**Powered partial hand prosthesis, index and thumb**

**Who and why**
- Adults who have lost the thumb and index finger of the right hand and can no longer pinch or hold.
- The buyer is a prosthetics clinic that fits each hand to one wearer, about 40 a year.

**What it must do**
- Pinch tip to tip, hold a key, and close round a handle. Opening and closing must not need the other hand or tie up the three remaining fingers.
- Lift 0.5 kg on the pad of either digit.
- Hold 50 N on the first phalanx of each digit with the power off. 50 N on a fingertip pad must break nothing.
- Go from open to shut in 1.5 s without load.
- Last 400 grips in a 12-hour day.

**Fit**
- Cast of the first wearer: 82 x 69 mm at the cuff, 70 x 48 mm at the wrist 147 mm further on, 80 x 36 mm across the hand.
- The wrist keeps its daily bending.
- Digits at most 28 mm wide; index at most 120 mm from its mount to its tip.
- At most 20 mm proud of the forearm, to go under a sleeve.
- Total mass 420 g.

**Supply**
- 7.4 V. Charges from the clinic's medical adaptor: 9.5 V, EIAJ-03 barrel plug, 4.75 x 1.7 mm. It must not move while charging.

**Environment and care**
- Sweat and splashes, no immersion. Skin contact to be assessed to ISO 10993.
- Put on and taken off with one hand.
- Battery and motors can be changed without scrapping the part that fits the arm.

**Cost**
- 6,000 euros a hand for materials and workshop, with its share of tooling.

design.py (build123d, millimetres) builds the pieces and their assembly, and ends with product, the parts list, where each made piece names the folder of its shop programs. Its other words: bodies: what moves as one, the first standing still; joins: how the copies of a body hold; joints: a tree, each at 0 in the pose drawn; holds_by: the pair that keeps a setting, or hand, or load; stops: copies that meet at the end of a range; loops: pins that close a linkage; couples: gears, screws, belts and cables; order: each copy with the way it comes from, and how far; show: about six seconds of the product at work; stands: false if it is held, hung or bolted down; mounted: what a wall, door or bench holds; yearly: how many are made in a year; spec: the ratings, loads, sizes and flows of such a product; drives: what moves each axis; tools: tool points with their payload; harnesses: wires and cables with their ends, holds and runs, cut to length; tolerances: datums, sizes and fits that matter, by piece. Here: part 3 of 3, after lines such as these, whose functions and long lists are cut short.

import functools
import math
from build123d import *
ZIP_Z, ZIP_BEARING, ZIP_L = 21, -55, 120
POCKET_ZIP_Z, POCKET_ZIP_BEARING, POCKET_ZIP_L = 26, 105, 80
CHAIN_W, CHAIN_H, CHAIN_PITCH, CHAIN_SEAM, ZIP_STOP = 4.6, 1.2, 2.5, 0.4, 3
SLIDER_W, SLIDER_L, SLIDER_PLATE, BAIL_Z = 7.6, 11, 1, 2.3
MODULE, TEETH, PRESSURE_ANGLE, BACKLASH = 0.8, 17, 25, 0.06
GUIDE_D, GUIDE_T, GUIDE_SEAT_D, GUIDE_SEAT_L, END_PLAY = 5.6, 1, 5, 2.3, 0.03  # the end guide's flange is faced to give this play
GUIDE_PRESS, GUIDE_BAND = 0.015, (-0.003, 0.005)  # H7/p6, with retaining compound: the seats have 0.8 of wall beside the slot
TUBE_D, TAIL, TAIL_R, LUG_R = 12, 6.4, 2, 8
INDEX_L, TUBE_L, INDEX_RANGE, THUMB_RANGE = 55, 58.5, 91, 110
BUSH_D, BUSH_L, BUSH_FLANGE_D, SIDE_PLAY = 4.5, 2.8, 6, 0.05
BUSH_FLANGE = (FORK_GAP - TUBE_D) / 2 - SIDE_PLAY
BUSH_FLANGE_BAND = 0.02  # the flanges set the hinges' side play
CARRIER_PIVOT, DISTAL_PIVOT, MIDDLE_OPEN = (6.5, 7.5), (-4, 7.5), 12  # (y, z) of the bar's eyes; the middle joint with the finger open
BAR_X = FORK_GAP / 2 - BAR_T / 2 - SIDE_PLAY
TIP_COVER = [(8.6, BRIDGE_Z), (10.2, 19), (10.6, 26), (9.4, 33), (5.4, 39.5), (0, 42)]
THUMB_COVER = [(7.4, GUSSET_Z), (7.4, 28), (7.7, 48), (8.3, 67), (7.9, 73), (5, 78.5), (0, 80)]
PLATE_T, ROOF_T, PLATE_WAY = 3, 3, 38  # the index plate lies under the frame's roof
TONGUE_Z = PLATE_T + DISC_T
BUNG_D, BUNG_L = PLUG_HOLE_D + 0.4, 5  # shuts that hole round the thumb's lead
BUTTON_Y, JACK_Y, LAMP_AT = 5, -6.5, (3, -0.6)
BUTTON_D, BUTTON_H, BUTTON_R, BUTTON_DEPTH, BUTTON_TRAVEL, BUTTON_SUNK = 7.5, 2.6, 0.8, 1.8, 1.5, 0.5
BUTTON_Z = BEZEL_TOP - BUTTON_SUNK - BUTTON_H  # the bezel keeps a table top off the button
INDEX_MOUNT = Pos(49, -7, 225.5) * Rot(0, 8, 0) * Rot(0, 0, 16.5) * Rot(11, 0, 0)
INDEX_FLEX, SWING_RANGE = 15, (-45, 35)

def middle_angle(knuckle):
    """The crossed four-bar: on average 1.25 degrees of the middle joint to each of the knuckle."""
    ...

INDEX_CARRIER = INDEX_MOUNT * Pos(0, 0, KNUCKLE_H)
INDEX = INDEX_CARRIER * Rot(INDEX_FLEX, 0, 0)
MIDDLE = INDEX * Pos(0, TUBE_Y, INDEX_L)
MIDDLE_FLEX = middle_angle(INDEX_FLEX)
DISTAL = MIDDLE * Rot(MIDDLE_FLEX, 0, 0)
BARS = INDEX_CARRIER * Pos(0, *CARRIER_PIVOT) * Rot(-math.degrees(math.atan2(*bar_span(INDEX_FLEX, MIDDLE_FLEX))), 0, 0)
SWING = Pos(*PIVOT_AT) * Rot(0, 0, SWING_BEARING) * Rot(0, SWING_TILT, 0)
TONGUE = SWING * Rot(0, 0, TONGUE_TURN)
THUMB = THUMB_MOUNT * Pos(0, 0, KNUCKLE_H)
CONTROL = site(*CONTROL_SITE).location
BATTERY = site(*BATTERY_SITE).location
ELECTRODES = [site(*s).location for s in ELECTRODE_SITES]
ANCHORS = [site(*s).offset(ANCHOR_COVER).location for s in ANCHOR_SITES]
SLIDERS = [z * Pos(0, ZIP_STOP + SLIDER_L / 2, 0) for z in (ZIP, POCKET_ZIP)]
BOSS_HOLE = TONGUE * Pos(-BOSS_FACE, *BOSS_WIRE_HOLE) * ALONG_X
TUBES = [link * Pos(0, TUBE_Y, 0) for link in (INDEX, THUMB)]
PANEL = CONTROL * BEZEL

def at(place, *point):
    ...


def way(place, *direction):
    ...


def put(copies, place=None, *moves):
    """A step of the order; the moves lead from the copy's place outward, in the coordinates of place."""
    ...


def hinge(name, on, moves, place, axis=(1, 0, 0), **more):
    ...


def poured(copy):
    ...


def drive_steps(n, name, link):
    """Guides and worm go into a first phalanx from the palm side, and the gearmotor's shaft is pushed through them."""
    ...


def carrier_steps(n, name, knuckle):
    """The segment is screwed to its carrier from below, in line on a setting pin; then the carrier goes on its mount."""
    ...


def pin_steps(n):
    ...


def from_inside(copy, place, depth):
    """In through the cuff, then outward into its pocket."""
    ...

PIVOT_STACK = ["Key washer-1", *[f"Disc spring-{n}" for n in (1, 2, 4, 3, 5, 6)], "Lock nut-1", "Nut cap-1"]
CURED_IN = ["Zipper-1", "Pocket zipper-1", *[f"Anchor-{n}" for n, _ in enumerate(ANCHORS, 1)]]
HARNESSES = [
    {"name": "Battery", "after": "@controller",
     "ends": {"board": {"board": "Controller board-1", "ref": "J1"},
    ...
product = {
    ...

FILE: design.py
    "joints": [
        hinge("index knuckle", "socket", "index", INDEX, range=[-INDEX_FLEX, INDEX_RANGE - INDEX_FLEX]),
        hinge("index worm", "index", "index worm", TUBES[0], (0, 0, 1)),
        hinge("index middle", "index", "index tip", MIDDLE,
              range=[math.floor(10 * (MIDDLE_OPEN - MIDDLE_FLEX)) / 10, math.ceil(10 * (middle_angle(INDEX_RANGE) - MIDDLE_FLEX)) / 10]),
        hinge("inner bar", "socket", "inner bar", BARS * Pos(-BAR_X, 0, 0)),
        hinge("outer bar", "socket", "outer bar", BARS * Pos(BAR_X, 0, 0)),
        hinge("thumb swing", "socket", "thumb base", SWING * Pos(0, 0, TONGUE_Z + PLATE_T / 2), (0, 0, -1), range=list(SWING_RANGE),
              holds_by=["Friction disc-2", "Thumb plate-1"]),
        hinge("thumb knuckle", "thumb base", "thumb", THUMB, range=[0, THUMB_RANGE]),
        hinge("thumb worm", "thumb", "thumb worm", TUBES[1], (0, 0, 1)),
        *[{"name": name, "type": "slide", "on": "socket", "moves": moves, "at": at(place), "axis": way(place, 0, 1, 0),
           "range": [0, length - 2 * ZIP_STOP - SLIDER_L], "holds_by": pair}
          for name, moves, place, length, pair in (("zipper", "slider", SLIDERS[0], ZIP_L, ["Zipper slider-1", "Zipper-1"]),
                                                   ("pocket zipper", "pocket slider", SLIDERS[1], POCKET_ZIP_L, ["Pocket slider-1", "Pocket zipper-1"]))],
        {"name": "power button", "type": "slide", "on": "socket", "moves": "button", "at": at(PANEL, 0, BUTTON_Y, BUTTON_Z), "axis": way(PANEL, 0, 0, -1),
         "range": [0, BUTTON_TRAVEL], "holds_by": ["Switch stem-1", "Power switch-1"]},
    ],
    "loops": [{"between": [name, "index tip"], "at": at(DISTAL, x, *DISTAL_PIVOT), "axis": way(DISTAL, 1, 0, 0)}
              for name, x in (("inner bar", -BAR_X), ("outer bar", BAR_X))],
    "couples": [{"follows": f"{digit} worm", "drive": f"{digit} knuckle", "ratio": TEETH, "between": [f"Worm-{n}", f"Gear segment-{n}"]}
                for n, digit in ((1, "index"), (2, "thumb"))],
    "stops": [*[{"joint": "thumb swing", "at": end, "between": ["Stop pin-1", "Thumb plate-1"]} for end in SWING_RANGE],
              *[{"joint": "index knuckle", "at": end - INDEX_FLEX, "between": ["Index phalanx-1", "Carrier-1"]} for end in (0, INDEX_RANGE)],
              *[{"joint": "thumb knuckle", "at": end, "between": ["Thumb phalanx-1", "Carrier-2"]} for end in (0, THUMB_RANGE)]],
    # 4.15 mN m/A x 64 x 0.7 for the gearhead x 17 teeth x 0.33 for the worm (greased: a friction of 0.12 in mesh, thrust face and journals),
    # at 0.47 A and at the 0.71 A limit. The speed is that without load, 17000 rpm over 1088:1.
    # Rated is for grips of a second or two, between which the worm holds without current
    "drives": [{"joint": f"{digit} knuckle", "by": [f"Gearmotor-{n}", f"Gearmotor shaft-{n}"], "rated": 0.49, "peak": 0.74, "speed": 94}
               for n, digit in ((1, "index"), (2, "thumb"))],
    # With the index straight, its payload asks 0.57 N m through the bars: the peak lifts it with 30% to spare (6.6 N on the pad), the worm holds it.
    "tools": [{"on": "Tip cover-1", "at": at(DISTAL, 0, -TIP_COVER[2][0], TIP_COVER[2][1]), "payload_kg": 0.5},
              {"on": "Thumb cover-1", "at": at(TUBES[1], 0, -THUMB_COVER[3][0], THUMB_COVER[3][1]), "payload_kg": 0.5}],
    "joins": [  # frame, carrier, segment, bar and set screws go in with thread locker
        ["Pocket liner-1", "Socket-1", "glue"],  # silicone adhesive, wherever they touch
        *[["Pocket liner-1", f"Electrode-{n}", "press"] for n in (1, 2)],  # its windows grip all round, so that no sweat gets behind it
        *[["Socket-1", piece, "overmould"] for piece in CURED_IN],
        *[[f"Electrode-{n}", "Socket-1", "press"] for n in (1, 2)],
        *[[piece, "Frame-1", "glue"] for piece in ("Palm pad-1", "Index plate-1", "Thumb plate-1")],
        ["Stop pin-1", "Thumb bracket-1", "press"],  # driven in with retaining compound
        ["Pivot stud-1", "Thumb bracket-1", "press"], ["Nut cap-1", "Pivot stud-1", "press"],
        ["Thrust guide-1", "Index phalanx-1", "press"], ["Thrust guide-2", "Thumb phalanx-1", "press"],  # the guides are reamed again in their seats
        *[[f"End guide-{n}", f"{name} phalanx-1", "press"] for n, name in ((1, "Index"), (2, "Thumb"))],
        *[[f"Hinge bush-{n}", "Index phalanx-1" if n < 5 else "Thumb phalanx-1", "press"] for n in range(1, 7)],
        ["Motor seal-1", "Index phalanx-1", "glue"], ["Motor seal-2", "Thumb phalanx-1", "glue"],
        ["Plug seal-1", "Controller cover-1", "glue"], ["Battery seal-1", "Battery box-1", "glue"],
        # The rims of both boxes and the heads of the box screws are bedded in the same sealant.
        ["Controller cover-1", "Controller base-1", "glue"], ["Battery lid-1", "Battery box-1", "glue"],
        ["Tip core-1", "Second phalanx-1", "glue"], ["Thumb core-1", "Thumb phalanx-1", "press"],
        ["Tip cover-1", "Tip core-1", "press"], ["Index sleeve-1", "Index phalanx-1", "press"], ["Thumb cover-1", "Thumb phalanx-1", "press"],
        ["Power switch-1", "Controller board-1", "solder"], ["Charging socket-1", "Controller board-1", "solder"],
        ["Power button-1", "Switch stem-1", "press"], ["Light pipe-1", "Controller cover-1", "glue"], ["Panel gasket-1", "Controller cover-1", "glue"],
        *[[f"Insert-{n}", "Controller cover-1", "press"] for n in (1, 2, 3)],  # knurled, melted in
        ["Grommet-1", "Frame-1", "press"], ["Grommet-2", "Thumb bracket-1", "press"], ["Bung-1", "Frame-1", "press"],
        ["Battery lid-1", "Battery box-1", "snap"],
    ],
    "order": [
        put([*CURED_IN, "Zipper slider-1", "Zipper pull-1", "Pocket slider-1", "Pocket pull-1"]),  # on the cast
        poured("Socket-1"),
        from_inside("Electrode-1", ELECTRODES[0], 10), from_inside("Electrode-2", ELECTRODES[1], 10),
        {"group": "battery", "steps": [put("Battery box-1"), put("Battery-1", BATTERY, (0, 0, -15)), put("Battery lid-1", BATTERY, (0, 0, -12))]},
        from_inside("@battery", BATTERY, 22),
        {"group": "controller", "steps": [
            put("Controller base-1"),
            {"group": "board", "steps": [put("Controller board-1"), put(["Power switch-1", "Switch stem-1"], CONTROL, (0, 0, 10)),
                                         put("Charging socket-1", CONTROL, (0, 0, 10))]},
            put("@board", CONTROL, (0, 0, 10)),
            {"group": "cover", "steps": [put("Controller cover-1"), put(["Insert-1", "Insert-2", "Insert-3"], CONTROL, (0, 0, -8)),
                                         put("Light pipe-1", CONTROL, (0, 0, 12)), put("Panel gasket-1", CONTROL, (0, 0, -8))]},
            put("@cover", CONTROL, (0, 0, 15)),
            put(["Box screw-1", "Box screw-2", "Box screw-3"], CONTROL, (0, 0, -10)),
            put("Power button-1", CONTROL, (0, 0, 8))]},
        from_inside("@controller", CONTROL, 22),
        poured("Plug seal-1"), poured("Battery seal-1"),
        {"group": "hand", "steps": [
            put("Frame-1"),
            {"put": ["Index plate-1"], "path": [way(INDEX_MOUNT, 0, 0, PLATE_T + 1 - PLATE_WAY), [-4, -3, 0], [-100, 0, 0]]},
            {"group": "thumb pivot", "steps": [
                put("Thumb bracket-1"), put("Pivot stud-1", SWING, (0, 0, -22)), put("Stop pin-1", SWING, (0, 0, -16)),
                *[put(copy, SWING, (0, 0, 20)) for copy in ("Friction disc-1", "Thumb plate-1", "Friction disc-2", *PIVOT_STACK)],
                *carrier_steps(2, "Thumb", THUMB),
                {"group": "thumb", "steps": [*drive_steps(2, "Thumb", THUMB), put("Thumb core-1", THUMB, (0, 0, 10)), put("Thumb cover-1", THUMB, (0, 0, 60))]},
                put("@thumb", THUMB, (0, 6, 0), (0, 10, 25)),
                *pin_steps(3)]},
            put("Palm pad-1", Location(), (8, -25, 0)),
            put("@thumb pivot", TONGUE, (25, 0, 0)),
            put("Bung-1", BOSS_HOLE, (0, 0, BUNG_L), (0, 12, 4)),
            *carrier_steps(1, "Index", INDEX_CARRIER),
            {"group": "index", "steps": [
                *drive_steps(1, "Index", INDEX),
                put("Sliding lid-1", INDEX, (0, 0, 12)),
                put("Index sleeve-1", INDEX, (0, 0, 55)),
                put("Hinge bush-3", INDEX, (-10, 0, 0)), put("Hinge bush-4", INDEX, (10, 0, 0))]},
            put("@index", INDEX, (0, 25, 0)),
            *pin_steps(1),
            {"group": "fingertip", "steps": [
                put("Second phalanx-1"), put(["Spring bar-1", "Spring bar-2"], DISTAL, (0, -15, 0)),
                put("Bar pin-3", DISTAL, (-8, 0, 0)), put("Bar pin-4", DISTAL, (8, 0, 0)),
                put("Bar screw-3", DISTAL, (-8, 0, 0)), put("Bar screw-4", DISTAL, (8, 0, 0)),
                put("Tip core-1", DISTAL, (0, 0, 15)), put("Tip cover-1", DISTAL, (0, 0, 30))]},
            put("@fingertip", INDEX, (0, -0.5, 6), (0, -5.7, 16), (0, 0, 45)),
            *pin_steps(2),
            put("Bar pin-1", INDEX, (-8, 0, 0)), put("Bar pin-2", INDEX, (8, 0, 0)),
            put("Bar screw-1", INDEX, (-8, 0, 0)), put("Bar screw-2", INDEX, (8, 0, 0))]},
        put("@hand", Location(), (6, 1, 30), (64, 0, 70)),  # the digits are plugged in before the frame is pushed home
        *[put(f"Spacer-{n}", a, (0, 0, 10)) for n, a in enumerate(ANCHORS, 1)],
        *[put(f"Frame screw-{n}", a, (0, 0, 12)) for n, a in enumerate(ANCHORS, 1)],
        put("Pocket liner-1", Location(), (-6, 0, 0), (0, 0, -170)),  # afterwards both boxes are reached through the pocket's zipper
    ],
    "show": [
        {"move": {"index knuckle": -INDEX_FLEX, "thumb swing": 4}, "seconds": 0.6},
        {"move": {"index knuckle": 31, "thumb knuckle": 73}, "seconds": 1.1},  # tip pinch
        {"move": {"index knuckle": 10, "thumb knuckle": 40, "thumb swing": -25}, "seconds": 0.9},
        {"move": {"index knuckle": 36, "thumb knuckle": 87.5}, "seconds": 1},  # key grip, on the side of the index
        {"move": {"index knuckle": 0, "thumb knuckle": 30, "thumb swing": 30}, "seconds": 1},
        {"move": {"index knuckle": 69, "thumb knuckle": 48}, "seconds": 0.9},  # round a handle, opposite the wearer's own fingers
        {"move": {"index knuckle": 0, "thumb swing": 0, "thumb knuckle": 0}, "seconds": 0.9},
    ],
    "tolerances": {"Hinge bush": {"features": [{"at": [(BUSH_D + BUSH_FLANGE_D) / 4, 0, z], "place": BUSH_FLANGE_BAND} for z in (0, -round(BUSH_FLANGE, 2))]},
                   **{guide: {"features": [{"at": [(GUIDE_SEAT_D + GUIDE_PRESS) / 2, 0, GUIDE_SEAT_L / 2], "size": list(GUIDE_BAND)}]}
                      for guide in ("Thrust guide", "End guide")}},
    "harnesses": HARNESSES,
    "stands": False,
    "mounted": ["Socket-1"],  # worn on the forearm and the rest of the hand
    "spec": {
        "grams": 420,
        "volts": 7.4,
        # Each digit bears 5 kg on its first phalanx.
        "loads": [{"on": phalanx, "newtons": 50, "at": at(tube, 0, -TUBE_D / 2, INDEX_L / 2), "way": way(tube, 0, 1, 0)}
                  for phalanx, tube in zip(("Index phalanx-1", "Thumb phalanx-1"), TUBES)],
    },
}
